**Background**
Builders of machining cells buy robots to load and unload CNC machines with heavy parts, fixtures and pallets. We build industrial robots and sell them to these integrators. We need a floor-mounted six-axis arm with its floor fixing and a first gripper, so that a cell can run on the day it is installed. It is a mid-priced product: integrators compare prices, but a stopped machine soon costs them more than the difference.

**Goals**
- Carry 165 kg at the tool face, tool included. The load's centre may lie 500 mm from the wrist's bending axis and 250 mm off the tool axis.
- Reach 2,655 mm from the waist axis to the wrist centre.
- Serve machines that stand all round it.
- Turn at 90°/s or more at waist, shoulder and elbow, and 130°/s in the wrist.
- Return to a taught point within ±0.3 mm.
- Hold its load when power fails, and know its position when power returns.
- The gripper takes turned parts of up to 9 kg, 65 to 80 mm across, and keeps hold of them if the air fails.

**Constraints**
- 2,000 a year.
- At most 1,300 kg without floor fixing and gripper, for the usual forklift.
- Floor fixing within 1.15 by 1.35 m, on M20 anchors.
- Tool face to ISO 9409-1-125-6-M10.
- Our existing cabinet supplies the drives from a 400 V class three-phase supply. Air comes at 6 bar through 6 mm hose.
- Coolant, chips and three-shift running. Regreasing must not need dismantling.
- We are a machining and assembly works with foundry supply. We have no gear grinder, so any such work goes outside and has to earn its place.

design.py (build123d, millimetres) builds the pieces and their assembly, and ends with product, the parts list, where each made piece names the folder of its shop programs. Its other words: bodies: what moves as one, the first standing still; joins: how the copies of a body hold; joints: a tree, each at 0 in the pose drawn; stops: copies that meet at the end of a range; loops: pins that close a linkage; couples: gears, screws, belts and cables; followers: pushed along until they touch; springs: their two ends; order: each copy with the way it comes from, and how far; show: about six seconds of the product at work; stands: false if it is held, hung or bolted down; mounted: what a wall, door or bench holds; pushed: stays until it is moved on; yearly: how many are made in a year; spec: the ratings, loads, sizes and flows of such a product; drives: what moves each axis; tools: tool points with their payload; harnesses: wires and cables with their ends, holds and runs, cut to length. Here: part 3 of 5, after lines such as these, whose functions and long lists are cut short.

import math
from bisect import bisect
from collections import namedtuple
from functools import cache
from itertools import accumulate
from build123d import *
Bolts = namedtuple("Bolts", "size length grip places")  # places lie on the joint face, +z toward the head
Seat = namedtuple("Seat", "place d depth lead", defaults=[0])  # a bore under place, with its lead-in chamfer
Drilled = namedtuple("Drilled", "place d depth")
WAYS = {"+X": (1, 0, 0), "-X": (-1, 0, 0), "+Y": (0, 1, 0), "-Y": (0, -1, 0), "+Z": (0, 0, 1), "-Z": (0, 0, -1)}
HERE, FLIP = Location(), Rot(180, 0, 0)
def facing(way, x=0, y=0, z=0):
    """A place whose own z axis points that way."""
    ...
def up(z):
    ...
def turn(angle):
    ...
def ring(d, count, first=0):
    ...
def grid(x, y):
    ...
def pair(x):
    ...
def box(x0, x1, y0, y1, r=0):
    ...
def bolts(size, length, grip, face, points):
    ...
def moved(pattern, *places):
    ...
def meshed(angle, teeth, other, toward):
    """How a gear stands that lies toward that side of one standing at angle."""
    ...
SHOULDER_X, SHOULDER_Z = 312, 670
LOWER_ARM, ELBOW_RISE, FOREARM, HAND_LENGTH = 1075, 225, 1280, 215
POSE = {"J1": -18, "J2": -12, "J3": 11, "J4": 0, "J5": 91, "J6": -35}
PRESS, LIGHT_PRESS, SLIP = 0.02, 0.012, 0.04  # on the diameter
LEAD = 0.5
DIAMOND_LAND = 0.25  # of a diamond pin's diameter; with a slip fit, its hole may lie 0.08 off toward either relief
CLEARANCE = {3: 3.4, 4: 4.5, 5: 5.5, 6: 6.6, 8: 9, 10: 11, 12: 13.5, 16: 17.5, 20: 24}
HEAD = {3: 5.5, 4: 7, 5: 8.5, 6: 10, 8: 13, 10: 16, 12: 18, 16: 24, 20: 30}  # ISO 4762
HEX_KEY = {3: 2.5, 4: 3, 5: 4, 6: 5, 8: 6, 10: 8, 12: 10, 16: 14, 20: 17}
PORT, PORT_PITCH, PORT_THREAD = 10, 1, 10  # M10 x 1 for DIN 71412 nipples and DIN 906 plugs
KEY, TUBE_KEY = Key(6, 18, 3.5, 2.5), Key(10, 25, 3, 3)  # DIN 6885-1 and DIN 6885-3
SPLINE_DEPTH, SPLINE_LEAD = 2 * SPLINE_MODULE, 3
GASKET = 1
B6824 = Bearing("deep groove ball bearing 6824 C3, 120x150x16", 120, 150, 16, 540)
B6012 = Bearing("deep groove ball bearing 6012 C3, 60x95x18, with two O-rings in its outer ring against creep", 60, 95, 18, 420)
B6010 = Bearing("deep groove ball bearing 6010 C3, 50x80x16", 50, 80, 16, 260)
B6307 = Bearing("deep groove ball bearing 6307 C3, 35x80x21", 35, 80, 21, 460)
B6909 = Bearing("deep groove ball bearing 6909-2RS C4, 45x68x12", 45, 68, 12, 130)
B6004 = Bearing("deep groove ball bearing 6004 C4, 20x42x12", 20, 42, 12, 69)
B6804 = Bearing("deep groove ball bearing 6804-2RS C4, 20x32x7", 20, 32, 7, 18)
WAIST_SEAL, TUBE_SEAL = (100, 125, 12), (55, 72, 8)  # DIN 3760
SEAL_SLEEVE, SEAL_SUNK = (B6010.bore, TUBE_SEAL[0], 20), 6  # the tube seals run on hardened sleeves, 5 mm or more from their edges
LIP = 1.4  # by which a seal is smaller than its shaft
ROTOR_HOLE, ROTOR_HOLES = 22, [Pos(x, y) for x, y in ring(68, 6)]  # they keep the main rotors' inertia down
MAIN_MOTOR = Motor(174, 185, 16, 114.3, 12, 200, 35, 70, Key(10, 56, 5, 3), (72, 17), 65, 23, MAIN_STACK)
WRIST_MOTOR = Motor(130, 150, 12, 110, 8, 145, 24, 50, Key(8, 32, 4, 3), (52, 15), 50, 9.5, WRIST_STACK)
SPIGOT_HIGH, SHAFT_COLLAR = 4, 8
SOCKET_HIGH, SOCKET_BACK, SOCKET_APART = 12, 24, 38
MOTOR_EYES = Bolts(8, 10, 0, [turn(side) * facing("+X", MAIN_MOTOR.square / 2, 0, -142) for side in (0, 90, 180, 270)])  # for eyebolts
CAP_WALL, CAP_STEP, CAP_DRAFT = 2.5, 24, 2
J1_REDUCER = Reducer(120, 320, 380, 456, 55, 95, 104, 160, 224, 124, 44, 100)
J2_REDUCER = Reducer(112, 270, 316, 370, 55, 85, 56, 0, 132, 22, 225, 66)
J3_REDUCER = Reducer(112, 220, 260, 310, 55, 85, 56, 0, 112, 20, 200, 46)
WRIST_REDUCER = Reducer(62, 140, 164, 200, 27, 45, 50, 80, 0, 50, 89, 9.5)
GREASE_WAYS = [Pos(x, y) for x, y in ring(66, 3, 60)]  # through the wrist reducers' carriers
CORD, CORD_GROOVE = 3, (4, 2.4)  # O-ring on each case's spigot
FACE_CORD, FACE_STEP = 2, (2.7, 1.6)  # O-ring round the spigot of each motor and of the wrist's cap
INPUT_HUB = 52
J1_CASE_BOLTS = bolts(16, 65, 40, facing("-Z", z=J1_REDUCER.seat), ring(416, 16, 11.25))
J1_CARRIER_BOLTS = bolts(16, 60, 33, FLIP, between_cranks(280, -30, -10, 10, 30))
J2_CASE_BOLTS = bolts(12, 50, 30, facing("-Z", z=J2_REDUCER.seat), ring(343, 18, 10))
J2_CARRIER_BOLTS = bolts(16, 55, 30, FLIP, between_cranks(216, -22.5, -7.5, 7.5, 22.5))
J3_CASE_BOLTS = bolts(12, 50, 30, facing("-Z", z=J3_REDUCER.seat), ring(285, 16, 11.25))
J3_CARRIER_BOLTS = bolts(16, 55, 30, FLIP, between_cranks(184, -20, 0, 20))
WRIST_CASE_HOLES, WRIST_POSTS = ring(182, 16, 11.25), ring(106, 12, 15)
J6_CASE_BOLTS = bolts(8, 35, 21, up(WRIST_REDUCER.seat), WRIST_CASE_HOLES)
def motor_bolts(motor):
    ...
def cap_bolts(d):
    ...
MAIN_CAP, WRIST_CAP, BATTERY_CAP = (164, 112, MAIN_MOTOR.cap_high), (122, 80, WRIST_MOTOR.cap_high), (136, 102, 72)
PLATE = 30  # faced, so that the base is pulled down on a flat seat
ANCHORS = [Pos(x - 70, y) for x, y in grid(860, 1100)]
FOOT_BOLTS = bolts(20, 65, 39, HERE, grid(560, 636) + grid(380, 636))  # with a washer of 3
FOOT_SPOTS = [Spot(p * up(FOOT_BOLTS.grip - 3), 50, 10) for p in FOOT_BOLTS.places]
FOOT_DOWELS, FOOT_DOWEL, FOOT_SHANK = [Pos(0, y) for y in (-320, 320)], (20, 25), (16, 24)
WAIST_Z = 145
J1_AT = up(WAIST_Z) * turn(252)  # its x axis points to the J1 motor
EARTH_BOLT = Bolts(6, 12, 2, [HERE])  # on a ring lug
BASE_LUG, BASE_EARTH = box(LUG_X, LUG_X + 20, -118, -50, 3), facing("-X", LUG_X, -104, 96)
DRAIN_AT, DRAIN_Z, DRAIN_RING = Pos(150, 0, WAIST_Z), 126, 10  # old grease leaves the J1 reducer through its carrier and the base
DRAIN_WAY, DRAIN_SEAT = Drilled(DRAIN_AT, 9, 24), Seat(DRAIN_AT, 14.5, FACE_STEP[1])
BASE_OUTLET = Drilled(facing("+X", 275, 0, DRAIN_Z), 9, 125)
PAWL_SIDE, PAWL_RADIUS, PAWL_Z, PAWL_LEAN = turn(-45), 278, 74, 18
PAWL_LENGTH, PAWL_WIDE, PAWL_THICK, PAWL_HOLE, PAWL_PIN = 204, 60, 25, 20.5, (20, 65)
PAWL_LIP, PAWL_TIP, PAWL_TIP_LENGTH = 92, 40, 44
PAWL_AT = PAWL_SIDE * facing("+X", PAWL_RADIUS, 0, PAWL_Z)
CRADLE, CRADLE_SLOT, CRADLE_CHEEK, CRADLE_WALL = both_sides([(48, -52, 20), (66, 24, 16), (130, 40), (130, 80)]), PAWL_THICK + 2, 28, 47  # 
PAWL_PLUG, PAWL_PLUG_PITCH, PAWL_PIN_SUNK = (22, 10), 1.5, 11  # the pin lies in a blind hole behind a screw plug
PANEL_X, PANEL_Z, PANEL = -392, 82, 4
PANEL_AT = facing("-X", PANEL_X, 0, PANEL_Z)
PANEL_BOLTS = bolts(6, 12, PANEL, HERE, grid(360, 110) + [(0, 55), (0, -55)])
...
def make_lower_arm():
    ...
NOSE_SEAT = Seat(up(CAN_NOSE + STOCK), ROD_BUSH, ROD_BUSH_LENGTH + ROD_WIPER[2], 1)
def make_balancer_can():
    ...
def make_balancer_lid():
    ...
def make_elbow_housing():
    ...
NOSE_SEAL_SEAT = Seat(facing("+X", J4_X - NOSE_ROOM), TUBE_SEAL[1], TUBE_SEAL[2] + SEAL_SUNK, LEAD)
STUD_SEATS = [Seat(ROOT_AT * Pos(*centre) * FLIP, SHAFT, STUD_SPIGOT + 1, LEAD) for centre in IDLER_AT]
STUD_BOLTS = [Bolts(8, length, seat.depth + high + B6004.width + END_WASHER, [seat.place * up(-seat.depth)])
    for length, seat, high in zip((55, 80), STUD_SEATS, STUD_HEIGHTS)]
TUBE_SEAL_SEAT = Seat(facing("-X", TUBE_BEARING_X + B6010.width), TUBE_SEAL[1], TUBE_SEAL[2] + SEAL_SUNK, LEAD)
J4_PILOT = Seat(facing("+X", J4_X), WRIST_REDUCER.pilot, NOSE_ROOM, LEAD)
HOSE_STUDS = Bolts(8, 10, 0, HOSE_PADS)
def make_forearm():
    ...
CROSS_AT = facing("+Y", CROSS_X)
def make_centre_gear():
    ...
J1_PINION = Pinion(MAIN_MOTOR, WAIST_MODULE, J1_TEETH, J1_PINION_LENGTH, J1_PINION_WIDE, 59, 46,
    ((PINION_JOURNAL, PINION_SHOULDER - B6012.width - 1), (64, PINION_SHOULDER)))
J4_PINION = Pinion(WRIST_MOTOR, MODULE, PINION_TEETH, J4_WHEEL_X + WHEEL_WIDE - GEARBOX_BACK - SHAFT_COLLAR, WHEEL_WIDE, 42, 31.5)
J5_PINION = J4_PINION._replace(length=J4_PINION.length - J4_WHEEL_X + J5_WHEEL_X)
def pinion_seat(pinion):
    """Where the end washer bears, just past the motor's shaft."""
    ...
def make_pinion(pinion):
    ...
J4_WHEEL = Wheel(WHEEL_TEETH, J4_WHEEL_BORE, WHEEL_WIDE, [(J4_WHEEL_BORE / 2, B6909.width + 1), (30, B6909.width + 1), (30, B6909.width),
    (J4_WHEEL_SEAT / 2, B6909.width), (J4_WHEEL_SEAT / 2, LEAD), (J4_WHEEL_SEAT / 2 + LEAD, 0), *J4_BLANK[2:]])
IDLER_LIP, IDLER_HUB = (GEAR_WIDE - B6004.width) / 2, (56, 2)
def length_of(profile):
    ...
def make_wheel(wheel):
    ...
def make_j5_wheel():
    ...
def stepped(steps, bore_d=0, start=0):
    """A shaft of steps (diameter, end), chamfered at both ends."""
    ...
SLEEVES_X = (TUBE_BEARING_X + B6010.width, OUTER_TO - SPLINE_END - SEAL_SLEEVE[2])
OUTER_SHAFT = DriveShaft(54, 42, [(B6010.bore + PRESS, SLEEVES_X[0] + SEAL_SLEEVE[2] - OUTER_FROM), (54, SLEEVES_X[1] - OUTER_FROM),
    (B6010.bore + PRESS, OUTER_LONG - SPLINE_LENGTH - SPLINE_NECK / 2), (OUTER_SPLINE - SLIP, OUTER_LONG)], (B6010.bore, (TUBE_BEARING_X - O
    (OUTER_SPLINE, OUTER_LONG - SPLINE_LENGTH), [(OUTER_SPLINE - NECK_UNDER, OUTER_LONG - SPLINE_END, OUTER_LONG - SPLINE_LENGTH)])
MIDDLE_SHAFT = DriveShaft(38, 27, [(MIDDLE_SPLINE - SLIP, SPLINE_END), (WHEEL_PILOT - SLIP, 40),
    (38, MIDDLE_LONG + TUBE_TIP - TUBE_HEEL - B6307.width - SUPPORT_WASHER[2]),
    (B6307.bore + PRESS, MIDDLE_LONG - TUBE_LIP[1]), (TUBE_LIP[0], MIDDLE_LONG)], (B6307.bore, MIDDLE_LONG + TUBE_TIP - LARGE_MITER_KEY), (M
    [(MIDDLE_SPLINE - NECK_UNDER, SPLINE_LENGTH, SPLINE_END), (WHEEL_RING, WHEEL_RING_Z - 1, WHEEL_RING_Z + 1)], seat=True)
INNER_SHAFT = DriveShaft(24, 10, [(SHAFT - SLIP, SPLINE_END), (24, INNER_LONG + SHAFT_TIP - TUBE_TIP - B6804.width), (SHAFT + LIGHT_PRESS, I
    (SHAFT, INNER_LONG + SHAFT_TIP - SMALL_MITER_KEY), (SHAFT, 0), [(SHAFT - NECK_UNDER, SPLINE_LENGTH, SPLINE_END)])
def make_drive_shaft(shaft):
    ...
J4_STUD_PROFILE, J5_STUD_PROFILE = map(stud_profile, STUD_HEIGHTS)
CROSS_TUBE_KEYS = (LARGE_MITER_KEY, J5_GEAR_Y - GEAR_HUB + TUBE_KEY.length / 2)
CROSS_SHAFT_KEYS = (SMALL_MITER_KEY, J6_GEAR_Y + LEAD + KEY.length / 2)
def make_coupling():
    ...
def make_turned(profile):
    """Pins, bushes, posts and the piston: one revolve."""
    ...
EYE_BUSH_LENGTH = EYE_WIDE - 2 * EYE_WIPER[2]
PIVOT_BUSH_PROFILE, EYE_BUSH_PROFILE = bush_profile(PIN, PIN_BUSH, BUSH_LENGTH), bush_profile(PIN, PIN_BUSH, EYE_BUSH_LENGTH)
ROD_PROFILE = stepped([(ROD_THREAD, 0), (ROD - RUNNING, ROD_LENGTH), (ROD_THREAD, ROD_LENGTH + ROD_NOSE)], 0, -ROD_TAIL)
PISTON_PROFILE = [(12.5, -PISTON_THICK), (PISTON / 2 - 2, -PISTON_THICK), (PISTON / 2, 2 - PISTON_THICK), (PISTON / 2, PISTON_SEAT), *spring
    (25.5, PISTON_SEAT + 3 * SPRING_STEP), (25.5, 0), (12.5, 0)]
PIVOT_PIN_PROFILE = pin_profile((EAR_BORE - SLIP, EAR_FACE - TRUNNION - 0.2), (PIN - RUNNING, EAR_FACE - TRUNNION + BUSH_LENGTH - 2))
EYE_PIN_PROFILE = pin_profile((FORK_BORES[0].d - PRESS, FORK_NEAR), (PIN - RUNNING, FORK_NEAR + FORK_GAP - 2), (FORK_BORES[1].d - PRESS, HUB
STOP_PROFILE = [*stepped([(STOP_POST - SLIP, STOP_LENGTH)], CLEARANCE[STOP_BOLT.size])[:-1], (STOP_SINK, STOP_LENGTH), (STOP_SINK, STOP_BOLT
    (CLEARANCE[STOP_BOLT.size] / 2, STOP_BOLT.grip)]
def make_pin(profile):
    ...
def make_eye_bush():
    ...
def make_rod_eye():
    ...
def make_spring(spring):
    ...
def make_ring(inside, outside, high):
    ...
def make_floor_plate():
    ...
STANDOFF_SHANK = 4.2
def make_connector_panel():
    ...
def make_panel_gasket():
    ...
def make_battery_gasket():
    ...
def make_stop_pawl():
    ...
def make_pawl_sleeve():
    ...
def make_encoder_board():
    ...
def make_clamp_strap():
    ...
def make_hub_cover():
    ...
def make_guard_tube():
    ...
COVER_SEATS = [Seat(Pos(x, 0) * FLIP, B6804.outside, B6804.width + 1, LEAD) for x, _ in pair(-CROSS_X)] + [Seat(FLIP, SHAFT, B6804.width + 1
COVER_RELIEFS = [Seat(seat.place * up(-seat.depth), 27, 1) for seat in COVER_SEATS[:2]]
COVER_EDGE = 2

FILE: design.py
def make_cheek_cover():
    with BuildPart() as part:
        slab(oblong(CHEEK_WIDE - CROSS_X, CHEEK_WIDE), 0, CHEEK_COVER_THICK)
        chamfer(part.edges().group_by(Axis.Z)[-1], COVER_EDGE)
        chamfer(part.edges().group_by(Axis.Z)[0], LEAD)
        bore(*COVER_SEATS, *COVER_RELIEFS)
        clear(CHEEK_BOLTS, sunk=CHEEK_COVER_THICK - CHEEK_BOLTS.grip)
        drill(*(Drilled(place * FLIP, CHEEK_DOWEL[0], 9) for place in CHEEK_DOWELS))
        port(CHEEK_INLET)
    return part.part


def make_wrist_cap():
    with BuildPart() as part:
        turned(HAND_CAP_PROFILE)
        clear(HAND_CAP_BOLTS)
    return part.part


def make_tool_flange():
    with BuildPart() as part:
        turned(FLANGE_PROFILE)
        clear(moved(J6_CASE_BOLTS, up(-WRIST_REDUCER.seat)), sunk=9)
        tap(moved(TOOL_BOLTS, up(FLANGE_THICK)))
        drill(Drilled(up(FLANGE_THICK) * TOOL_DOWEL_AT, TOOL_DOWEL[0], 14))
        port(FLANGE_OUTLET)
    return part.part


def cap_profile(cap, wall=0):
    """The outside of a stepped cap or, with wall, its inside."""
    (d, crown, high), lean = cap, math.tan(math.radians(CAP_DRAFT))
    return [(0, 0), (d / 2 - wall, 0), (d / 2 - wall - lean * CAP_STEP, CAP_STEP - wall, 4 - wall), (crown / 2 - wall, CAP_STEP - wall, 2 + wall),
        (crown / 2 - wall - lean * (high - CAP_STEP), high - wall, 12 - wall), (0, high - wall)]


def cap_screw_holes(cap):
    r = CLEARANCE[4] / 2
    return [place * Solid.make_cone(r + 0.3, r, CAP_STEP) for place in cap_bolts(cap[0]).places]


def cap_hollow(cap):
    with BuildPart() as part:
        turned(cap_profile(cap, CAP_WALL))
        sink([(0, 0), (4.5, 0), (5, CAP_STEP), (0, CAP_STEP)], cap_bolts(cap[0]).places)
    return part.part


def make_cap(cap):
    """Encoder caps and the battery cover."""
    with BuildPart() as part:
        turned(cap_profile(cap))
        add(cap_hollow(cap), mode=Mode.SUBTRACT)
        add(cap_screw_holes(cap), mode=Mode.SUBTRACT)
    return part.part


POST_PROFILE = stepped([(HOSE_STUDS.size, 0), (24, POST_HIGH)], 0, -HOSE_STUDS.length)


def make_hose_post():
    with BuildPart() as part:
        turned(POST_PROFILE)
        tap(HOSE_STUDS._replace(places=[up(POST_HIGH)]))
    return part.part


def make_swivel_stay():
    with BuildPart() as part:
        slab(STAY_OUTLINE, 0, STAY)
        clear(STAY_BOLTS)
    return part.part


def make_gripper_plate():
    with BuildPart() as part:
        turned(ADAPTER_PROFILE)
        clear(ADAPTER_BOLTS, sunk=ADAPTER_THICK - ADAPTER_BOLTS.grip)
        tap_through(GRIPPER_BOLTS, ADAPTER_THICK)
        pierce(TOOL_DOWEL[0], 0, ADAPTER_THICK, TOOL_DOWEL_AT)
    return part.part


def make_finger():
    with BuildPart() as part:
        slab(FINGER_OUTLINE, -FINGER_WIDE / 2, FINGER_WIDE / 2, facing("-Y"))
        clear(FINGER_BOLTS)
    return part.part


# ================================================================ bought parts
def hexagon(across):
    return ring(across / math.cos(math.radians(30)), 6)


@cache
def make_screw(size, length):
    with BuildPart() as part:
        r, head = size / 2, HEAD[size] / 2
        turned([(0, -length), (r - 0.6, -length), (r, 0.6 - length), (r, 0), (head, 0), (head, 0.9 * size), (head - 0.09 * size, size), (0, size)])
        slab(hexagon(HEX_KEY[size]), 0.45 * size, size, mode=Mode.SUBTRACT)
    return part.part


def make_set_screw(size, length):
    with BuildPart() as part:
        turned([(0, -length), (size / 2 - 0.6, -length), (size / 2, 0.6 - length), (size / 2, 0), (0, 0)])
        slab(hexagon(size / 2), -0.4 * length, 0, mode=Mode.SUBTRACT)
    return part.part


def make_nut(size, across, high):
    with BuildPart() as part:
        slab(hexagon(across), 0, high)
        pierce(size, 0, high)
    return part.part


def make_dowel(d, length):
    return make_turned([(0, 0), (0.4 * d, 0), (d / 2, 0.1 * d), (d / 2, length - 0.1 * d), (0.4 * d, length), (0, length)])


def make_pawl_pin():
    with BuildPart() as part:
        add(make_dowel(*PAWL_PIN))
        tap(Bolts(10, 15, 0, [up(PAWL_PIN[1])]))
    return part.part


def make_pawl_plug():
    d, length = PAWL_PLUG
    with BuildPart() as part:
        boss(d, 0, length)
        slab(hexagon(10), length - 5, length, mode=Mode.SUBTRACT)
    return part.part


FOOT_DOWEL_PROFILE = [*stepped([(FOOT_SHANK[0] + PRESS, 0), (FOOT_DOWEL[0] - SLIP, FOOT_DOWEL[1] - 10)], 0, -FOOT_SHANK[1])[:-2], (7, FOOT_DOWEL[1]), (0, FOOT_DOWEL[1])]


def make_diamond_pin(d, profile):
    """The two lands of its head lie on the x axis."""
    r, land = d / 2, DIAMOND_LAND * d / 2
    with BuildPart() as part:
        turned(profile)
        for side in (0, 180):
            slab([(-r, land), (0, r - 1), (r, land), (r, r + 1), (-r, r + 1)], 0, length_of(profile), turn(side), mode=Mode.SUBTRACT)
    return part.part


def make_diamond_dowel(d, length):
    """One half is the shank, and the other the head with its tapered tip."""
    half = length / 2
    return make_diamond_pin(d, [*stepped([(d + PRESS, 0), (d - SLIP, half - 2)], 0, -half)[:-2], (d / 2 - 1.5, half), (0, half)])


def make_key(key):
    with BuildPart() as part:
        slab(oblong(key.length, key.width), 0, key.sunk + key.proud)
    return part.part


def ball_track(bearing):
    """The circle that the balls run on, and their diameter."""
    return (bearing.bore + bearing.outside) / 2, round(0.28 * (bearing.outside - bearing.bore), 1)


def make_bearing_ring(bearing, inner):
    (track, ball), wall = ball_track(bearing), 0.16 * (bearing.outside - bearing.bore)
    r = bearing.bore / 2 if inner else bearing.outside / 2 - wall
    with BuildPart() as part:
        turned(box(r, r + wall, 0, bearing.width))
        with Locations(up(bearing.width / 2)):
            Torus(track / 2, ball / 2 + 0.03, mode=Mode.SUBTRACT)
    return part.part


def make_bearing_balls(bearing):
    track, ball = ball_track(bearing)
    count = round(1.8 * track / ball)
    with BuildPart() as part:
        turned(box(track / 2 - ball / 6, track / 2 + ball / 6, -ball / 8, ball / 8), up(bearing.width / 2))
        with Locations(up(bearing.width / 2)), PolarLocations(track / 2, count):
            Sphere(ball / 2)
    return part.part


def make_lip_seal(shaft, outside, wide):
    r, rim = (shaft - LIP) / 2, outside / 2
    return make_turned([(r + 2, wide), (rim, wide), (rim, 0), (rim - 2, 0), (rim - 2, wide - 2), (r + 3, wide - 2), (r + 3, 1), (r, 1), (r, 3)])


def make_wiper(shaft, outside, wide):
    r = (shaft - LIP / 2) / 2
    return make_turned([(r + 1.5, 0), (outside / 2, 0), (outside / 2, wide), (r, wide), (r, wide - 1)])


def make_circlip(clip):
    with BuildPart() as part:
        turned(box(clip.groove / 2 - clip.band, clip.groove / 2, 0, clip.thick))
        slab(box(0, clip.groove, -clip.gap / 2, clip.gap / 2), 0, clip.thick, mode=Mode.SUBTRACT)
    return part.part


def motor_inside(motor):
    """Where the front bearing, the winding, the brake and the rear bearing begin and end behind the flange."""
    wide, stack = motor.bearing[1], motor.stack
    back, front = stack.back - stack.heads - 1, stack.front + stack.heads + 1
    return [(-7 - wide, -7), (back, front), (6 + wide - motor.length, back - 3), (3 - motor.length, 3 + wide - motor.length)]


def motor_sockets(motor):
    """The mouths of the power and the encoder socket."""
    return [facing("+X", motor.square / 2 + SOCKET_HIGH, y, SOCKET_BACK - motor.length) for y, _ in pair(SOCKET_APART * motor.square / MAIN_MOTOR.square)]


def make_motor_housing(motor):
    front, winding, brake, rear = motor_inside(motor)
    half, corner = motor.square / 2, motor.square / math.cos(math.radians(22.5))
    with BuildPart() as part:
        slab(box(-half, half, -half, half, 14), -motor.flange, 0)
        for z0, z1, size in ((-motor.length, -0.72 * motor.length, corner), (-0.72 * motor.length, -2 * motor.flange, corner - 5),
            (-2 * motor.flange, -motor.flange, corner)):
            slab([(x, y, 8) for x, y in ring(size, 8, 22.5)], z0, z1)
        turned(stepped([(motor.spigot - SLIP, SPIGOT_HIGH)], 0, -1))
        for socket, d in zip(motor_sockets(motor), (round(motor.square / 7.5), 12)):
            boss(d + 6, -SOCKET_HIGH - 4, 3 - SOCKET_HIGH, socket)
            boss(d, -SOCKET_HIGH, 0, socket)
        pierce(motor.stack.outside, *winding)
        boss(motor.bearing[0] + 24, front[0] - 2, front[1])
        pierce(motor.shaft + 8, -motor.length, SPIGOT_HIGH)
        for d, span in ((motor.bearing[0], front), (0.72 * motor.square, brake), (motor.bearing[0], rear)):
            pierce(d, *span)
        clear(motor_bolts(motor))
        if motor is MAIN_MOTOR:
            bore(*(Seat(place, 15, 1) for place in MOTOR_EYES.places))
            tap(MOTOR_EYES)
        tap(moved(cap_bolts(MAIN_CAP[0] if motor is MAIN_MOTOR else WRIST_CAP[0]), facing("-Z", z=-motor.length)))
    return part.part


def make_motor_stator(motor):
    stack = motor.stack
    with BuildPart() as part:
        turned(box(stack.bore / 2, stack.outside / 2, stack.back, stack.front))
        turned(box(stack.bore / 2 + 2, stack.outside / 2 - 5, stack.back - stack.heads, stack.front + stack.heads, 5))
    return part.part


def make_motor_rotor(motor):
    stack, key = motor.stack, motor.key
    with BuildPart() as part:
        turned(stepped([(12, -motor.length), (motor.shaft, stack.back), (stack.rotor, stack.front), (motor.shaft, -6.9), (motor.shaft + 6, SHAFT_COLLAR),
            (motor.shaft, motor.shaft_length)], 0, -motor.length - 16), turn(180))
        slab(oblong(key.length, key.width), -key.sunk, key.proud, facing("+X", motor.shaft / 2, 0, (SHAFT_COLLAR + motor.shaft_length) / 2) * turn(90))
        tap(Bolts(8, 18, 0, [up(motor.shaft_length)]))
        if motor is MAIN_MOTOR:
            sink(box(0, ROTOR_HOLE / 2, stack.back, stack.front), ROTOR_HOLES)
    return part.part


def make_motor_bearing(motor):
    return make_ring(motor.shaft + 0.05, *motor.bearing)


def make_motor_brake(motor):
    (z0, z1), r = motor_inside(motor)[2], 0.36 * motor.square
    return make_turned([(motor.shaft / 2 + 4, z0), (r, z0), (r, z1 - 9), (r - 6, z1 - 9), (r - 6, z1 - 4), (r, z1 - 4), (r, z1), (motor.shaft / 2 + 0.1, z1),
        (motor.shaft / 2 + 0.1, z1 - 9), (motor.shaft / 2 + 4, z1 - 9)])


def make_encoder():
    return make_turned([(6.1, 0), (34, 0), (34, 6), (30, 6), (30, 36, 3), (0, 36), (0, 18), (6.1, 18)])


def reducer_inside(r):
    """The main bearings' outer radius, and where seal, bearings and discs lie."""
    span = lambda a, b: (round(a * r.length), round(b * r.length))
    return r.carrier / 2 + round(0.28 * (r.body - r.carrier)), (6, round(0.18 * r.length)), [span(0.2, 0.36), span(0.64, 0.8)], [span(0.38, 0.49),
        span(0.51, 0.62)] if r.crank_circle else [span(0.38, 0.62)]


def cranks(r):
    return [Pos(x, y) for x, y in ring(r.crank_circle, 3)] if r.crank_circle else []


def posts(r):
    """The carrier's posts and their diameter."""
    return ([Pos(x, y) for x, y in ring(0.7 * r.carrier, 3, 60)], round(0.19 * r.carrier)) if r.crank_circle else ([Pos(x, y) for x, y in WRIST_POSTS], 19)


def first_stage(r):
    """Where the spur gears lie: the hollow waist unit has them at its back."""
    return (r.length - 16, r.length - 2) if r is J1_REDUCER else (2, 16)


def cord_z(r):
    return r.seat + 7


def make_reducer_case(r, pattern, tapped=False):
    race, _, bearings, _ = reducer_inside(r)
    body, flange, pins, back = (r.body - SLIP) / 2, r.flange / 2, r.carrier / 2 + 1, r.length - 2
    with BuildPart() as part:
        turned([(race, 6), (body - 2, 6), (body, 8), (body, r.flange_from), (flange - 1, r.flange_from), (flange, r.flange_from + 1), (flange, r.seat),
            (body, r.seat), (body, back - 1), (body - 1, back), (race, back), (race, bearings[1][0]), (pins, bearings[1][0]), (pins, bearings[0][1]),
            (race, bearings[0][1])])
        turned(box(body - CORD_GROOVE[1], body + 1, cord_z(r) - CORD_GROOVE[0] / 2, cord_z(r) + CORD_GROOVE[0] / 2), mode=Mode.SUBTRACT)
        tap_through(pattern, r.seat - r.flange_from) if tapped else clear(pattern)
    return part.part


def make_reducer_carrier(r, pattern):
    discs, (places, post) = reducer_inside(r)[3], posts(r)
    z0, z1 = discs[0][0] - 1, discs[-1][1] + 1
    with BuildPart() as part:
        turned(stepped([(r.pilot - SLIP, 0), (r.carrier - SLIP, z0)], r.bore, -SPIGOT_HIGH) if r.pilot else stepped([(r.carrier - SLIP, z0)], r.bore))
        for place in places:
            boss(post, z0, z1, place)
        turned(stepped([(r.carrier - SLIP, r.length)], r.bore if r is not J1_REDUCER else r.sun + 0.1, z1))
        for place in cranks(r):
            pierce(round(0.13 * r.carrier), 1, r.length - 1, place)
            pierce(r.crank_circle - r.sun + 2, first_stage(r)[0] - 2, first_stage(r)[1] + 2, place)
        clear(pattern, sunk=r.length - pattern.grip) if r is WRIST_REDUCER else tap(pattern)
        if r is J1_REDUCER:
            tap(GUARD_BOLTS)
            pierce(DRAIN_WAY.d, 0, z0, J1_AT.inverse() * DRAIN_AT)
        if r is WRIST_REDUCER:
            sink(box(0, 3, -SPIGOT_HIGH, r.length), GREASE_WAYS)
    return part.part


def make_reducer_disc(r):
    (z0, z1), (places, post) = reducer_inside(r)[3][0], posts(r)
    with BuildPart() as part:
        turned(box(r.bore / 2 + 1, r.carrier / 2, 0, z1 - z0))
        sink(box(0, post / 2 + (2 if cranks(r) else 0.02), 0, z1 - z0), places)
        for place in cranks(r):
            pierce(round(0.18 * r.carrier), 0, z1 - z0, place)
    return part.part


def make_reducer_crank(r):
    discs, (z0, z1) = reducer_inside(r)[3], first_stage(r)
    with BuildPart() as part:
        boss(round(0.13 * r.carrier), 2, r.length - 2)
        boss(round(0.18 * r.carrier), discs[0][0], discs[1][1])
        boss(r.crank_circle - r.sun - 0.4, z0, z1)
    return part.part


def make_main_bearing(r):
    race, _, ((z0, z1), _), _ = reducer_inside(r)
    return make_ring(r.carrier + 0.02, 2 * race, z1 - z0)


def make_reducer_seal(r):
    race, (z0, z1), _, _ = reducer_inside(r)
    return make_lip_seal(r.carrier, 2 * race, z1 - z0)


def make_j1_input():
    flange, (z0, _) = CENTRE_Z - WAIST_Z, first_stage(J1_REDUCER)
    with BuildPart() as part:
        turned(stepped([(J1_REDUCER.sun, flange - 9), (176, flange), (B6824.bore, WAIST_BEARING_Z + B6824.width - WAIST_Z)], 106, z0 - 20))
        tap_through(moved(CENTRE_BOLTS, up(flange)), 9)
    return part.part


INPUT_REACH = ARM_Y - MOTOR_Y - 12  # from the motor's face to the seat of the draw bolt


def make_input_gear(r):
    """In the motor's frame."""
    end = MAIN_MOTOR.shaft_length + 1
    with BuildPart() as part:
        turned(stepped([(INPUT_HUB, end + 10), (r.sun, INPUT_REACH + 10)], CLEARANCE[8], SHAFT_COLLAR))
        pierce(MAIN_MOTOR.shaft, 0, end)
        pierce(HEAD[8] + 1, INPUT_REACH, INPUT_REACH + 10)
        keyway(MAIN_MOTOR.shaft, 0, end, MAIN_MOTOR.key)
    return part.part


ECCENTRIC = WRIST_REDUCER.bore - 0.1
CAMS = [(ECCENTRIC, 23.1), (ECCENTRIC + 2, 38.9)]  # between the carrier's plates


def make_j4_input():
    with BuildPart() as part:
        turned(stepped([(62, -SPIGOT_HIGH - 0.1), *CAMS, (ECCENTRIC, WRIST_REDUCER.length)], 41, -26))
        bore(Seat(facing("-Z", z=-26), OUTER_SPLINE - 2 * SPLINE_DEPTH, 20, SPLINE_LEAD))
        slab(spline_hole(OUTER_SPLINE), -26, -6, mode=Mode.SUBTRACT)
    return part.part


def make_j5_input():
    with BuildPart() as part:
        turned(stepped([*CAMS, (ECCENTRIC, J5_GEAR_Y - GEAR_HUB - HAND_FACE), (35 + PRESS, J5_GEAR_Y + GEAR_WIDE - HAND_FACE)], 26), turn(180))
        key_seat(35, CROSS_TUBE_KEYS[1] - HAND_FACE)
    return part.part


def make_j6_input():
    with BuildPart() as part:
        turned(stepped([(SHAFT + LIGHT_PRESS, TUBE_TIP - BARREL_END), (32, 0), *CAMS, (ECCENTRIC, WRIST_REDUCER.length)], 0, SHAFT_TIP - BARREL_END), turn(180))
        key_seat(SHAFT, CROSS_SHAFT_KEYS[0] - BARREL_END)
    return part.part


def make_miter_gear(gear):
    """A stock miter gear; its cone's apex is the origin."""
    cone, slant = MODULE * gear.teeth / math.sqrt(2), math.sqrt(0.5)
    small = 1 - gear.face / cone
    at = lambda rise, share=1: (share * slant * (cone + rise), share * slant * (cone - rise))
    heel, toe = at(-2.2 * MODULE), at(-1.6 * MODULE, small)
    hollow = [(gear.bore / 2, gear.recess), (toe[0] - 4, gear.recess)] if gear.recess else [(gear.bore / 2, toe[1])]
    half = lambda rise: math.pi * MODULE / 4 + BACKLASH + rise * 0.4 + 1.6 * rise * rise / cone
    with BuildPart() as part:
        turned([toe, at(MODULE, small), at(MODULE), heel, *([(heel[0], gear.recess + 10),
            (gear.hub / 2, gear.recess + 10)] if gear.recess else [(gear.hub / 2, heel[1])]), (gear.hub / 2, gear.back), (gear.bore / 2, gear.back), *hollow])
        rises = [k * MODULE for k in (-1.25, 0, 1.2)]
        ends = []
        for share in (small - 0.03, 1.03):
            flanks = [[(at(h, share)[0], side * share * half(h), at(h, share)[1]) for h in rises] for side in (1, -1)]
            ends.append(Wire([*(Edge.make_three_point_arc(*f) for f in flanks), *(Edge.make_line(flanks[0][k], flanks[1][k]) for k in (0, 2))]))
        gap = Solid.make_loft(ends, ruled=True)
        add([turn(360 * (k + 0.5) / gear.teeth) * gap for k in range(gear.teeth)], mode=Mode.SUBTRACT)
        keyway(gear.bore, 0, gear.back, key_for(gear.bore))
    return part.part


def make_cable_clamp(kind):
    (bore_d, long, pattern), wide, high = kind, CLAMP_WIDE, kind.screws.grip
    with BuildPart() as part:
        slab(box(-long / 2, long / 2, -wide / 2, wide / 2, 10), 0, high)
        turned([(0, -wide / 2), (bore_d / 2 + 3, -wide / 2), (bore_d / 2, 4 - wide / 2), (bore_d / 2, wide / 2 - 4), (bore_d / 2 + 3, wide / 2), (0, wide / 2)],
            facing("+Y", z=high / 2), Mode.SUBTRACT)
        clear(pattern)
    return part.part


def make_gland():
    with BuildPart() as part:
        turned([(0, -10), (GLAND / 2, -10), (GLAND / 2, 2), (27, 2), (27, 24, 8), (0, 24)])
        slab(GLAND_FLANGE, 0, GLAND_BOLTS.grip)
        pierce(GLAND_BORE, -10, 24)
        clear(GLAND_BOLTS)
    return part.part


def make_hose_ring(d):
    with BuildPart() as part:
        turned(stepped([(HOSE_STUDS.size, 0), (18, HOSE_AXIS - d / 2 - 2)], 0, -HOSE_STUDS.length))
        turned(box(d / 2, d / 2 + 8, -16, 16, 3), facing("+X", z=HOSE_AXIS))
    return part.part


def make_grease_nipple():
    with BuildPart() as part:
        turned([(0, -6), (PORT / 2, -6), (PORT / 2, 3), (2.5, 6), (2.5, 10), (3.3, 11.5), (2, 14), (0, 14)])
        slab(hexagon(11), 2, 6)
    return part.part


def make_grease_plug():
    with BuildPart() as part:
        boss(PORT, -7, 1)
        slab(hexagon(5), -3, 1, mode=Mode.SUBTRACT)
    return part.part


def make_panel_socket(span):
    inset = lambda x, y, r: box(x - span / 2, span / 2 - x, -y, y, r)
    with BuildPart() as part:
        slab(inset(-5.5, 22, 4), 0, SOCKET_BOLTS.grip)
        slab(inset(5.5, 21, 5), 0, 29)
        slab(inset(12.5, 17, 2), -12, 0)
        slab(inset(10.5, 17, 3), 14, 29, mode=Mode.SUBTRACT)
        clear(bolts(*SOCKET_BOLTS[:3], HERE, grid(span, 32)))
    return part.part


def make_air_inlet():
    with BuildPart() as part:
        turned(stepped([(16, 0), (14, 18)], 0, -16))
        slab(hexagon(19), 0, 6)
        pierce(5, -16, 18)
    return part.part


def make_battery_holder():
    r, top = CELL[0] / 2 + 1.2, HOLDER_BOLTS.grip + CELL[1]
    with BuildPart() as part:
        for k, (x, y) in enumerate(CELL_PLACES):
            with BuildPart():  # a cradle that reaches a little past the cell's middle
                turned(box(CELL[0] / 2, r, 0, top), Pos(x, y))
                slab(box(3.6, r, -r, r), 0, top, Pos(x, y) * turn(45 + 90 * k), mode=Mode.SUBTRACT)
        slab(box(-44, 44, -30, 30, 16), 0, HOLDER_BOLTS.grip)
        slab(box(-26, 26, -26, 26, 8), top, top + 3)
        slab(box(-0.6, 0.6, 16, 36), 20, 26)
        slab(box(-3, 3, 36, 40), 20, 26)
        clear(moved(HOLDER_BOLTS, BATTERY_AT.inverse()))
    return part.part


def make_cell():
    return make_turned(stepped([(CELL[0], CELL[1] - 1.5), (9, CELL[1])]))


def make_valve():
    with BuildPart() as part:
        slab(box(-24, 40, -16, 16, 2), 0, VALVE_BOLTS.grip)
        slab(box(-56, -24, -13, 13, 3), 4, 28)
        boss(16, 0, VALVE_BOLTS.grip + 14)  # pressure switch
        clear(moved(VALVE_BOLTS, VALVE_AT.inverse()))
    return part.part


def make_swivel_rotor():
    """Both of its faces follow ISO 9409-1-125-6-M10."""
    (z0, z1), top, pilot = SWIVEL_RING, SWIVEL_HIGH, TOOL_PILOT / 2
    with BuildPart() as part:
        turned([*ADAPTER_PROFILE[:6], (80, z0), (SWIVEL_WAIST / 2, z0), (SWIVEL_WAIST / 2, z1), (SWIVEL / 2, z1), (SWIVEL / 2, top), (pilot, top), (pilot, top - 8),
            (0, top - 8)])
        clear(TOOL_BOLTS)
        pierce(TOOL_DOWEL[0], 0, top, TOOL_DOWEL_AT)
    return part.part


def make_swivel_ring():
    z0, z1 = SWIVEL_RING[0] + 0.05, SWIVEL_RING[1] - 0.05
    with BuildPart() as part:
        turned(box(SWIVEL_WAIST / 2 + 0.05, SWIVEL / 2, z0, z1), turn(90))
        slab(box(SWIVEL / 2 - 5, SWIVEL_PAD, -15, 15), z0, z1)
        boss(SWIVEL_PIN, SWIVEL / 2 - 5, SWIVEL_PAD + 2 * STAY, facing("-X", z=SWIVEL_Z))
    return part.part


def jaw_section(play):
    """The T of a jaw's guide, below the gripper's face."""
    neck, foot, high = JAW[1] / 2 + play, JAW[1] / 2 + 8 + play, JAW[2] + play
    return [(-neck, 0), (-neck, play - 12), (-foot, play - 12), (-foot, -high), (foot, -high), (foot, play - 12), (neck, play - 12), (neck, 0)]


def make_gripper_body():
    long, wide, high = GRIPPER
    with BuildPart() as part:
        slab(box(-long / 2, long / 2, -wide / 2, wide / 2, 10), ADAPTER_THICK, ADAPTER_THICK + high)
        chamfer(part.edges().filter_by(Plane.XY), 3)
        slab(box(-22, 22, -16, 16, 3), 0, 42, HOLDING_VALVE)
        for side in (0, 180):
            slab(jaw_section(0.05), JAW_X - JAW[0] / 2 - JAW_STROKE, JAW_X + JAW[0] / 2, turn(side) * facing("+X", z=JAW_FACE), mode=Mode.SUBTRACT)
        clear(GRIPPER_BOLTS, sunk=high - GRIPPER_BOLTS.grip)
    return part.part


def make_gripper_jaw():
    with BuildPart() as part:
        slab(jaw_section(0), -JAW[0] / 2, JAW[0] / 2, facing("+X"))
        tap(FINGER_BOLTS)
    return part.part


# ================================================================ the links, as they stand
BASE = up(PLATE) * turn(90)
TURRET = BASE * turn(POSE["J1"])
ARM = TURRET * Pos(SHOULDER_X, 0, SHOULDER_Z) * Rot(0, POSE["J2"], 0)
CAN = TURRET * Pos(BALANCER_X, BALANCER_Y, SHOULDER_Z) * Rot(0, 90 - BALANCER_TILT, 0)
ELBOW = ARM * up(LOWER_ARM) * Rot(0, POSE["J3"], 0)
FORE = ELBOW * up(ELBOW_RISE)
WRIST = FORE * Pos(FOREARM, 0, 0) * Rot(POSE["J4"], 0, 0)
HAND = WRIST * Rot(0, POSE["J5"], 0)
SPINDLE = HAND * Rot(POSE["J6"], 0, 0)
TOOL = SPINDLE * facing("+X", HAND_LENGTH)
SWIVEL_PLACE, GRIP = HAND * facing("+X", HAND_LENGTH), TOOL * up(SWIVEL_HIGH)

# Each gear stands so that its teeth lie in the gaps of the one before it.
NECK = WRIST * facing("-X", CROSS_X)
CROSS = WRIST * CROSS_AT * turn(180)
J5_TURNS, J6_TURNS = ([*accumulate(range(2), lambda a, _: meshed(a, CROSS_TEETH, CROSS_TEETH, 180), initial=180 / miter.teeth)] for miter in (LARGE_MITER, SMALL_MITER))
J5_CROSS, J5_IDLER, J5_PIVOT = (CROSS * Pos(k * CROSS_X / 2, 0) * turn(a) for k, a in enumerate(J5_TURNS))
J6_CROSS, J6_IDLER, J6_PIVOT = (CROSS * Pos(k * CROSS_X / 2, 0) * turn(a) for k, a in enumerate(J6_TURNS))
J6_STUB = HAND * facing("+X") * turn(180 / SMALL_MITER.teeth - (180 + J6_TURNS[2] - POSE["J5"]))
SHAFTS = FORE * facing("+X")
MOTORS = [TURRET * J1_MOTOR, TURRET * J2_MOTOR, ELBOW * J3_MOTOR] + [ELBOW * place for place in WRIST_MOTORS]
SIZES = [MAIN_MOTOR] * 3 + [WRIST_MOTOR] * 3
IDLER_TURNS = [meshed(0, WHEEL_TEETH, CROSS_TEETH, side) for side in MOTOR_SIDES]
ROTOR_TURNS = [180 - meshed(252, CENTRE_TEETH, J1_TEETH, 252), 0, 0, *(meshed(a, CROSS_TEETH, PINION_TEETH, side) - 180 for a, side in zip(IDLER_TURNS, MOTOR_SIDES)), -90]
ROTORS = [place * turn(a) for place, a in zip(MOTORS, ROTOR_TURNS)]
MOTOR_BACKS = [place * facing("-Z", z=-motor.length) for place, motor in zip(MOTORS, SIZES)]
REDUCERS = [J1_REDUCER, J2_REDUCER, J3_REDUCER] + [WRIST_REDUCER] * 3
CASES = [TURRET * J1_AT, TURRET * J2_AT, ELBOW * J3_AT, WRIST * J4_AT, WRIST * J5_AT, SPINDLE * J6_AT]

CARRIERS = [BASE * J1_AT, ARM * J2_ON_ARM, ARM * J3_ON_ARM, FORE * J4_PILOT.place, HAND * J5_AT, HAND * J6_AT]
GUARD = CARRIERS[0] * up(-SPIGOT_HIGH - GUARD_BOLTS.grip)
PINION_ENDS = [ROTORS[k] * up(SHAFT_COLLAR + pinion_seat(p)) for k, p in ((0, J1_PINION), (3, J4_PINION), (4, J5_PINION))]
COUPLING_SET = ROTORS[5] * up(SHAFT_COLLAR) * COUPLING_SCREW.places[0]
BEARINGS_6307 = [NECK * up(TUBE_HEEL)] + [CROSS * up(y) for y in CROSS_BEARINGS_Y]
BEARINGS_6804 = [place * up(TUBE_TIP) for place in (NECK, J6_CROSS, J6_PIVOT)] + [place * up(CHEEK_OUT + 1) for place in (J6_CROSS, J6_PIVOT)]
IDLERS = [J5_IDLER * up(J5_GEAR_Y), J6_IDLER * up(J6_GEAR_Y),
    *(SHAFTS * Pos(*centre, x + (WHEEL_WIDE - GEAR_WIDE) / 2) * turn(a) for centre, x, a in zip(IDLER_AT, (J4_WHEEL_X, J5_WHEEL_X), IDLER_TURNS))]
LARGE_MITERS, SMALL_MITERS = [NECK, J5_CROSS], [NECK, J6_CROSS, J6_PIVOT, J6_STUB]
PINION_BEARING = TURRET * Pos(*J1_MOTOR_XY, PINION_BEARING_Z)
STOPS = [TURRET * STOP_AT, ARM * ELBOW_STOP_AT]
PAWL = BASE * PAWL_AT
PAWL_WAY = PAWL * turn(-PAWL_LEAN) * facing("+Y")
TUBE_KEYS = [
    *(SHAFTS * up(start) * key_at(*s.key) for s, start in ((OUTER_SHAFT, OUTER_FROM), (MIDDLE_SHAFT, MIDDLE_FROM))),
    *(J5_CROSS * key_at(35, y) for y in CROSS_TUBE_KEYS), J5_PIVOT * key_at(35, CROSS_TUBE_KEYS[1]),
]
KEYS = [
    SHAFTS * up(INNER_FROM) * key_at(*INNER_SHAFT.key),
    *(place * key_at(SHAFT, y) for place in (J6_CROSS, J6_PIVOT) for y in CROSS_SHAFT_KEYS), J6_STUB * key_at(SHAFT, CROSS_SHAFT_KEYS[0]),
]
REAR = BASE * PANEL_AT * up(GASKET)
BATTERY_LID = BASE * BATTERY_AT * up(GASKET)
BOARD_PLACE = REAR * BOARD_AT * facing("-Z", z=PANEL - STANDOFF)
CLAMPS = [BASE * BASE_CLAMP, *(TURRET * strap * seat for strap, seat in zip(STRAPS, STRAP_CLAMPS)), TURRET * TURRET_CLAMP, ELBOW * ELBOW_CLAMP]
EARTHS = [BASE * BASE_EARTH, ARM * ARM_EARTH]
GLANDS = [ARM * hub * up(HUB_COVER_THICK) for hub in HUBS]
HOSE_RINGS = [FORE * HOSE_PADS[0], FORE * HOSE_PADS[1], FORE * HOSE_PADS[2] * up(POST_HIGH), WRIST * WRIST_STUD.places[0]]
ROD_EYE = CAN * up(EYE_REACH) * Plane((0, 0, 0), x_dir=WAYS["+Z"], z_dir=WAYS["+Y"]).location
EYE_WIPERS = [ROD_EYE * side * up(EYE_BUSH_LENGTH / 2) for side in (HERE, FLIP)]
INLETS = [*(TURRET * h.place for h in TURRET_INLETS), *(ELBOW * h.place for h in ELBOW_INLETS), WRIST * CHEEK_AT * CHEEK_INLET.place,
    *(TURRET * ear * up(PIN_FLANGE_THICK) for ear in EARS), ARM * FORK_AT * up(PIN_FLANGE_THICK)]
OUTLETS = [BASE * BASE_OUTLET.place, TURRET * TURRET_OUTLET.place, *(ELBOW * h.place for h in ELBOW_OUTLETS), FORE * FOREARM_OUTLET.place,
    SPINDLE * FLANGE_AT * FLANGE_OUTLET.place]
JAWS = [GRIP * turn(side) * Pos(JAW_X, 0, JAW_FACE) for side in (0, 180)]


def each(piece, places):
    return [place * piece for place in places]


def screws(pattern, *frames):
    return each(make_screw(pattern.size, pattern.length), [place * up(pattern.grip) for place in moved(pattern, *frames).places])


def inside(k, which):
    """The places of reducer k's seal (1), main bearings (2) or discs (3)."""
    spans = reducer_inside(REDUCERS[k])[which]
    return [(CARRIERS if which == 3 else CASES)[k] * up(z0) for z0, _ in ([spans] if which == 1 else spans)]


def cord_bore(r):
    return round(r.body - 2 * CORD_GROOVE[1])


def make_o_ring(bore_d, cord=CORD):
    with BuildPart() as part:
        Torus((bore_d + cord) / 2, cord / 2)
    return part.part


if __name__ == "__main__":
    assembly = Compound(children=[
        BASE * make_floor_plate(),  # Floor plate
        *each(make_turned(stepped([(20, 0)], 0, -60)), [BASE * p * up(60 - PLATE) for p in ANCHORS]),  # Anchor rod
        *each(make_ring(21, 37, 3), [BASE * p for p in ANCHORS] + [BASE * s.place for s in FOOT_SPOTS]),  # Washer
        *each(make_nut(20, 30, 18), [BASE * p * up(3) for p in ANCHORS]),  # Anchor nut
        BASE * make_base(),  # Base
        *screws(FOOT_BOLTS, BASE),  # Foot screw
        BASE * FOOT_DOWELS[0] * make_turned(FOOT_DOWEL_PROFILE),  # Foot dowel
        BASE * FOOT_DOWELS[1] * make_diamond_pin(FOOT_DOWEL[0], FOOT_DOWEL_PROFILE),  # Diamond pin
        BASE * DRAIN_AT * up(-DRAIN_SEAT.depth / 2) * make_o_ring(DRAIN_RING, FACE_CORD),  # Drain O ring
        PAWL * turn(-PAWL_LEAN) * up(-PAWL_THICK / 2) * make_stop_pawl(),  # Stop pawl
        PAWL_WAY * up(PAWL_LENGTH - PAWL_TIP_LENGTH) * make_pawl_sleeve(),  # Pawl sleeve
        PAWL * up(CRADLE_WALL - PAWL_PIN_SUNK - PAWL_PIN[1]) * make_pawl_pin(),  # Pawl pin
        PAWL * up(CRADLE_WALL - PAWL_PIN_SUNK) * make_pawl_plug(),  # Pawl plug
        BASE * PANEL_AT * make_panel_gasket(),  # Panel gasket
        REAR * make_connector_panel(),  # Connector panel
        *screws(PANEL_BOLTS, REAR),  # Panel screw
        REAR * POWER_AT * make_panel_socket(POWER_SPAN),  # Power socket
        REAR * SIGNAL_AT * make_panel_socket(SIGNAL_SPAN),  # Signal socket
        *screws(SOCKET_BOLTS, REAR),  # Socket screw
        REAR * AIR_AT * make_air_inlet(),  # Air inlet
        REAR * AIR_AT * up(-PANEL - 5) * make_nut(16, 19, 5),  # Air inlet nut
        *each(make_ring(3, STANDOFF_SHANK, STANDOFF), [REAR * p * up(-STANDOFF) for p in BOARD_BOLTS.places]),  # Standoff
        BOARD_PLACE * make_encoder_board(),  # Encoder board
        *screws(BOARD_BOLTS, REAR),  # Board screw
        BASE * BATTERY_AT * make_battery_holder(),  # Battery holder
        *screws(HOLDER_BOLTS, BASE),  # Holder screw
        *each(make_cell(), [BASE * BATTERY_AT * Pos(x, y, HOLDER_BOLTS.grip) for x, y in CELL_PLACES]),  # Cell
        BASE * BATTERY_AT * make_battery_gasket(),  # Battery gasket
        BATTERY_LID * make_cap(BATTERY_CAP),  # Battery cover
        *each(make_cable_clamp(TRUNK), CLAMPS[:2]),  # Trunk clamp
        *each(make_cable_clamp(BRANCH), CLAMPS[2:]),  # Branch clamp
        *screws(TRUNK.screws, *CLAMPS[:2]),  # Trunk clamp screw
        *screws(BRANCH.screws, *CLAMPS[2:]),  # Branch clamp screw
        *screws(EARTH_BOLT, *EARTHS),  # Earth screw
        GUARD * make_guard_tube(),  # Guard tube
        *screws(GUARD_BOLTS, CARRIERS[0]),  # Guard screw
        GUARD * up(GUARD_GROOVE_Z + CORD_GROOVE[0] / 2) * make_o_ring(round(GUARD_GROOVE)),  # Guard O ring
        GUARD * up(GUARD_HIGH) * make_turned(GUIDE_PROFILE),  # Guide ring
        GUARD * up(GUARD_HIGH - BOOT_HIGH) * make_turned(BOOT_OUTSIDE + BOOT_INSIDE),  # Waist boot
        TURRET * make_turret(),  # Turret
        TURRET * up(WAIST_BEARING_Z + B6824.width + 3) * make_lip_seal(*WAIST_SEAL),  # Waist seal
        TURRET * up(WAIST_BEARING_Z) * make_bearing_ring(B6824, True),  # Bearing 6824 inner
        TURRET * up(WAIST_BEARING_Z) * make_bearing_balls(B6824),  # Bearing 6824 balls
        TURRET * up(WAIST_BEARING_Z) * make_bearing_ring(B6824, False),  # Bearing 6824 outer
        CASES[0] * up(CENTRE_Z - WAIST_Z) * make_centre_gear(),  # Centre gear
        *screws(CENTRE_BOLTS, CASES[0] * up(CENTRE_Z - WAIST_Z)),  # Centre gear screw
        ROTORS[0] * up(SHAFT_COLLAR) * make_pinion(J1_PINION),  # J1 pinion
        PINION_BEARING * make_bearing_ring(B6012, True),  # Bearing 6012 inner
        PINION_BEARING * make_bearing_balls(B6012),  # Bearing 6012 balls
        PINION_BEARING * make_bearing_ring(B6012, False),  # Bearing 6012 outer
        *each(make_clamp_strap(), [TURRET * strap for strap in STRAPS]),  # Clamp strap
        *screws(moved(STRAP_BOLTS, *STRAPS), TURRET),  # Strap screw
        *each(make_turned(STOP_PROFILE), [p * up(-STOP_SUNK) for p in STOPS]),  # Stop post
        *each(make_ring(*STOP_SLEEVE), STOPS),  # Stop sleeve
        *screws(STOP_BOLT, TURRET),  # Stop screw
        *screws(ELBOW_STOP_BOLT, ARM),  # Stop screw
        CASES[0] * make_reducer_case(J1_REDUCER, J1_CASE_BOLTS),  # J1 reducer case
        CARRIERS[0] * make_reducer_carrier(J1_REDUCER, J1_CARRIER_BOLTS),  # J1 reducer carrier
        *each(make_reducer_seal(J1_REDUCER), inside(0, 1)),  # J1 reducer seal
        *each(make_main_bearing(J1_REDUCER), inside(0, 2)),  # J1 main bearing
        *each(make_reducer_disc(J1_REDUCER), inside(0, 3)),  # J1 reducer disc
        *each(make_reducer_crank(J1_REDUCER), [CARRIERS[0] * p for p in cranks(J1_REDUCER)]),  # J1 reducer crank
        CASES[0] * make_j1_input(),  # J1 reducer input
        CASES[0] * up(cord_z(J1_REDUCER)) * make_o_ring(cord_bore(J1_REDUCER)),  # J1 O ring
        *screws(J1_CASE_BOLTS, CASES[0]),  # J1 case screw
        *screws(J1_CARRIER_BOLTS, CARRIERS[0]),  # J1 carrier screw
        CASES[1] * make_reducer_case(J2_REDUCER, J2_CASE_BOLTS),  # J2 reducer case
        CARRIERS[1] * make_reducer_carrier(J2_REDUCER, J2_CARRIER_BOLTS),  # J2 reducer carrier
        *each(make_reducer_seal(J2_REDUCER), inside(1, 1)),  # J2 reducer seal
        *each(make_main_bearing(J2_REDUCER), inside(1, 2)),  # J2 main bearing
        *each(make_reducer_disc(J2_REDUCER), inside(1, 3)),  # J2 reducer disc
        *each(make_reducer_crank(J2_REDUCER), [CARRIERS[1] * p for p in cranks(J2_REDUCER)]),  # J2 reducer crank
        ROTORS[1] * make_input_gear(J2_REDUCER),  # J2 reducer input
        CASES[1] * up(cord_z(J2_REDUCER)) * make_o_ring(cord_bore(J2_REDUCER)),  # J2 O ring
        *screws(J2_CASE_BOLTS, CASES[1]),  # J2 case screw
        *screws(J2_CARRIER_BOLTS, CARRIERS[1]),  # J2 carrier screw
        CASES[2] * make_reducer_case(J3_REDUCER, J3_CASE_BOLTS),  # J3 reducer case
        CARRIERS[2] * make_reducer_carrier(J3_REDUCER, J3_CARRIER_BOLTS),  # J3 reducer carrier
        *each(make_reducer_seal(J3_REDUCER), inside(2, 1)),  # J3 reducer seal
        *each(make_main_bearing(J3_REDUCER), inside(2, 2)),  # J3 main bearing
        *each(make_reducer_disc(J3_REDUCER), inside(2, 3)),  # J3 reducer disc
        *each(make_reducer_crank(J3_REDUCER), [CARRIERS[2] * p for p in cranks(J3_REDUCER)]),  # J3 reducer crank
        ROTORS[2] * make_input_gear(J3_REDUCER),  # J3 reducer input
        CASES[2] * up(cord_z(J3_REDUCER)) * make_o_ring(cord_bore(J3_REDUCER)),  # J3 O ring
        *screws(J3_CASE_BOLTS, CASES[2]),  # J3 case screw
        *screws(J3_CARRIER_BOLTS, CARRIERS[2]),  # J3 carrier screw
        *each(make_motor_housing(MAIN_MOTOR), MOTORS[:3]),  # Main motor housing
        *each(make_motor_stator(MAIN_MOTOR), MOTORS[:3]),  # Main motor stator
        *each(make_motor_rotor(MAIN_MOTOR), ROTORS[:3]),  # Main motor rotor
        *each(make_motor_bearing(MAIN_MOTOR), [p * up(z) for p in MOTORS[:3] for z, _ in motor_inside(MAIN_MOTOR)[::3]]),  # Main motor bearing
        *each(make_motor_brake(MAIN_MOTOR), MOTORS[:3]),  # Main motor brake
        *each(make_encoder(), MOTOR_BACKS[:3]),  # Main motor encoder
        *each(make_cap(MAIN_CAP), MOTOR_BACKS[:3]),  # Main motor cap
        *screws(motor_bolts(MAIN_MOTOR), *MOTORS[:3]),  # Main motor screw
        *each(make_o_ring(MAIN_MOTOR.spigot, FACE_CORD), [p * up(FACE_STEP[1] / 2) for p in MOTORS[:3]]),  # Main motor O ring
        *each(make_motor_housing(WRIST_MOTOR), MOTORS[3:]),  # Wrist motor housing
        *each(make_motor_stator(WRIST_MOTOR), MOTORS[3:]),  # Wrist motor stator
        *each(make_motor_rotor(WRIST_MOTOR), ROTORS[3:]),  # Wrist motor rotor
        *each(make_motor_bearing(WRIST_MOTOR), [p * up(z) for p in MOTORS[3:] for z, _ in motor_inside(WRIST_MOTOR)[::3]]),  # Wrist motor bearing
        *each(make_motor_brake(WRIST_MOTOR), MOTORS[3:]),  # Wrist motor brake
        *each(make_encoder(), MOTOR_BACKS[3:]),  # Wrist motor encoder
        *each(make_cap(WRIST_CAP), MOTOR_BACKS[3:]),  # Wrist motor cap
        *screws(motor_bolts(WRIST_MOTOR), *MOTORS[3:]),  # Wrist motor screw
        *each(make_o_ring(WRIST_MOTOR.spigot, FACE_CORD), [p * up(FACE_STEP[1] / 2) for p in MOTORS[3:]]),  # Wrist motor O ring
        *screws(cap_bolts(MAIN_CAP[0]), *MOTOR_BACKS[:3]),  # Cap screw
        *screws(cap_bolts(WRIST_CAP[0]), *MOTOR_BACKS[3:]),  # Cap screw
        *screws(cap_bolts(BATTERY_CAP[0]), BATTERY_LID),  # Cap screw
        PINION_ENDS[0] * make_ring(9, J1_PINION.hollow - 2, END_WASHER),  # Large end washer
        *each(make_ring(9, 30, END_WASHER), PINION_ENDS[1:] + [p * up(IDLER_LIP - END_WASHER) for p in IDLERS[2:]]),  # Small end washer
        *screws(Bolts(8, 20, END_WASHER, PINION_ENDS), HERE),  # Pinion screw
        *screws(Bolts(8, 70, INPUT_REACH, ROTORS[1:3]), HERE),  # Draw bolt
        ARM * make_lower_arm(),  # Lower arm
        *each(make_hub_cover(), [ARM * hub * turn(side) for hub in HUBS for side in (0, 180)]),  # Hub cover
        *screws(HUB_COVER_BOLTS, *(ARM * hub for hub in HUBS)),  # Hub cover screw
        *each(make_gland(), GLANDS),  # Gland
        *screws(GLAND_BOLTS, *GLANDS),  # Gland screw
        CAN * make_balancer_can(),  # Balancer can
        CAN * LID_AT * make_balancer_lid(),  # Balancer lid
        *screws(LID_BOLTS, CAN * LID_AT),  # Lid screw
        CAN * NOSE_SEAT.place * up(-ROD_WIPER[2] - ROD_BUSH_LENGTH) * make_ring(ROD, ROD_BUSH, ROD_BUSH_LENGTH),  # Rod bush
        CAN * NOSE_SEAT.place * up(-ROD_WIPER[2]) * make_wiper(*ROD_WIPER),  # Rod wiper
        *each(make_turned(PIVOT_BUSH_PROFILE), [CAN * p * up(-BUSH_LENGTH) for p in TRUNNIONS]),  # Pivot bush
        CAN * up(spring_ends(OUTER_SPRING)[0]) * make_spring(OUTER_SPRING),  # Outer spring
        CAN * up(spring_ends(MIDDLE_SPRING)[0]) * make_spring(MIDDLE_SPRING),  # Middle spring
        CAN * up(spring_ends(INNER_SPRING)[0]) * make_spring(INNER_SPRING),  # Inner spring
        CAN * up(PISTON_Z) * make_turned(PISTON_PROFILE),  # Piston
        CAN * up(PISTON_Z) * make_turned(ROD_PROFILE),  # Balancer rod
        CAN * up(PISTON_Z - PISTON_THICK - 21.5) * make_nut(ROD_THREAD, 36, 21.5),  # Piston nut
        ROD_EYE * make_rod_eye(),  # Rod eye
        ROD_EYE * up(-EYE_BUSH_LENGTH / 2) * make_eye_bush(),  # Eye bush
        *each(make_wiper(*EYE_WIPER), EYE_WIPERS),  # Eye wiper
        *each(make_pin(PIVOT_PIN_PROFILE), [TURRET * ear * FLIP for ear in EARS]),  # Pivot pin
        ARM * FORK_AT * turn(45) * FLIP * make_pin(EYE_PIN_PROFILE),  # Eye pin
        *screws(moved(PIN_BOLTS, *EARS), TURRET),  # Pin screw
        *screws(FORK_BOLTS, ARM),  # Pin screw
        ELBOW * make_elbow_housing(),  # Elbow housing
        ROTORS[3] * up(SHAFT_COLLAR) * make_pinion(J4_PINION),  # J4 pinion
        ROTORS[4] * up(SHAFT_COLLAR) * make_pinion(J5_PINION),  # J5 pinion
        ROTORS[5] * up(SHAFT_COLLAR) * make_coupling(),  # Coupling
        COUPLING_SET * make_set_screw(*COUPLING_SCREW[:2]),  # Coupling set screw
        SHAFTS * up(J4_WHEEL_X) * make_wheel(J4_WHEEL),  # J4 wheel
        SHAFTS * up(J5_WHEEL_X) * make_j5_wheel(),  # J5 wheel
        FORE * STUD_SEATS[0].place * make_turned(J4_STUD_PROFILE),  # J4 idler stud
        FORE * STUD_SEATS[1].place * make_turned(J5_STUD_PROFILE),  # J5 idler stud
        *screws(STUD_BOLTS[0], FORE),  # J4 idler screw
        *screws(STUD_BOLTS[1], FORE),  # J5 idler screw
        FORE * make_forearm(),  # Forearm
        *screws(ROOT_BOLTS, FORE),  # Forearm screw
        *each(make_ring(*ROOT_WASHER), [FORE * p * up(ROOT_PAD) for p in ROOT_BOLTS.places]),  # Forearm washer
        FORE * ROOT_DOWELS[0] * up(-DOWEL[1] / 2) * make_dowel(*DOWEL),  # Forearm dowel
        FORE * ROOT_DOWELS[1] * make_diamond_dowel(*DOWEL),  # Forearm diamond pin
        SHAFTS * up(OUTER_FROM) * make_drive_shaft(OUTER_SHAFT),  # Outer drive tube
        SHAFTS * up(MIDDLE_FROM) * make_drive_shaft(MIDDLE_SHAFT),  # Middle drive tube
        SHAFTS * up(INNER_FROM) * make_drive_shaft(INNER_SHAFT),  # Inner drive shaft
        SHAFTS * up(INNER_TO - SHAFT_PLUG) * make_dowel(INNER_SHAFT.bore + 2 * PRESS, SHAFT_PLUG),  # Shaft plug
        SHAFTS * up(MIDDLE_FROM + WHEEL_RING_Z) * make_o_ring(WHEEL_RING, WHEEL_CORD),  # Tube O ring
        *each(make_lip_seal(*TUBE_SEAL), [FORE * seat.place * FLIP * up(SEAL_SUNK) for seat in (TUBE_SEAL_SEAT, NOSE_SEAL_SEAT)]),  # Tube seal
        *each(make_turned(stepped([SEAL_SLEEVE[1:]], SEAL_SLEEVE[0])), [SHAFTS * up(x) for x in SLEEVES_X]),  # Seal sleeve
        NECK * up(TUBE_HEEL + B6307.width) * make_ring(*SUPPORT_WASHER),  # Support washer
        SHAFTS * up(TUBE_BEARING_X) * make_bearing_ring(B6010, True),  # Bearing 6010 inner

        SHAFTS * up(TUBE_BEARING_X) * make_bearing_balls(B6010),  # Bearing 6010 balls
        SHAFTS * up(TUBE_BEARING_X) * make_bearing_ring(B6010, False),  # Bearing 6010 outer
        SHAFTS * up(J4_WHEEL_X) * make_bearing_ring(B6909, True),  # Bearing 6909 inner
        SHAFTS * up(J4_WHEEL_X) * make_bearing_balls(B6909),  # Bearing 6909 balls
        SHAFTS * up(J4_WHEEL_X) * make_bearing_ring(B6909, False),  # Bearing 6909 outer
        *each(make_bearing_ring(B6307, True), BEARINGS_6307),  # Bearing 6307 inner
        *each(make_bearing_balls(B6307), BEARINGS_6307),  # Bearing 6307 balls
        *each(make_bearing_ring(B6307, False), BEARINGS_6307),  # Bearing 6307 outer
        *each(make_bearing_ring(B6804, True), BEARINGS_6804),  # Bearing 6804 inner
        *each(make_bearing_balls(B6804), BEARINGS_6804),  # Bearing 6804 balls
        *each(make_bearing_ring(B6804, False), BEARINGS_6804),  # Bearing 6804 outer
        *each(make_bearing_ring(B6004, True), [p * up(IDLER_LIP) for p in IDLERS]),  # Bearing 6004 inner
        *each(make_bearing_balls(B6004), [p * up(IDLER_LIP) for p in IDLERS]),  # Bearing 6004 balls
        *each(make_bearing_ring(B6004, False), [p * up(IDLER_LIP) for p in IDLERS]),  # Bearing 6004 outer
        *each(make_key(KEY), KEYS),  # Key
        *each(make_key(TUBE_KEY), TUBE_KEYS),  # Tube key
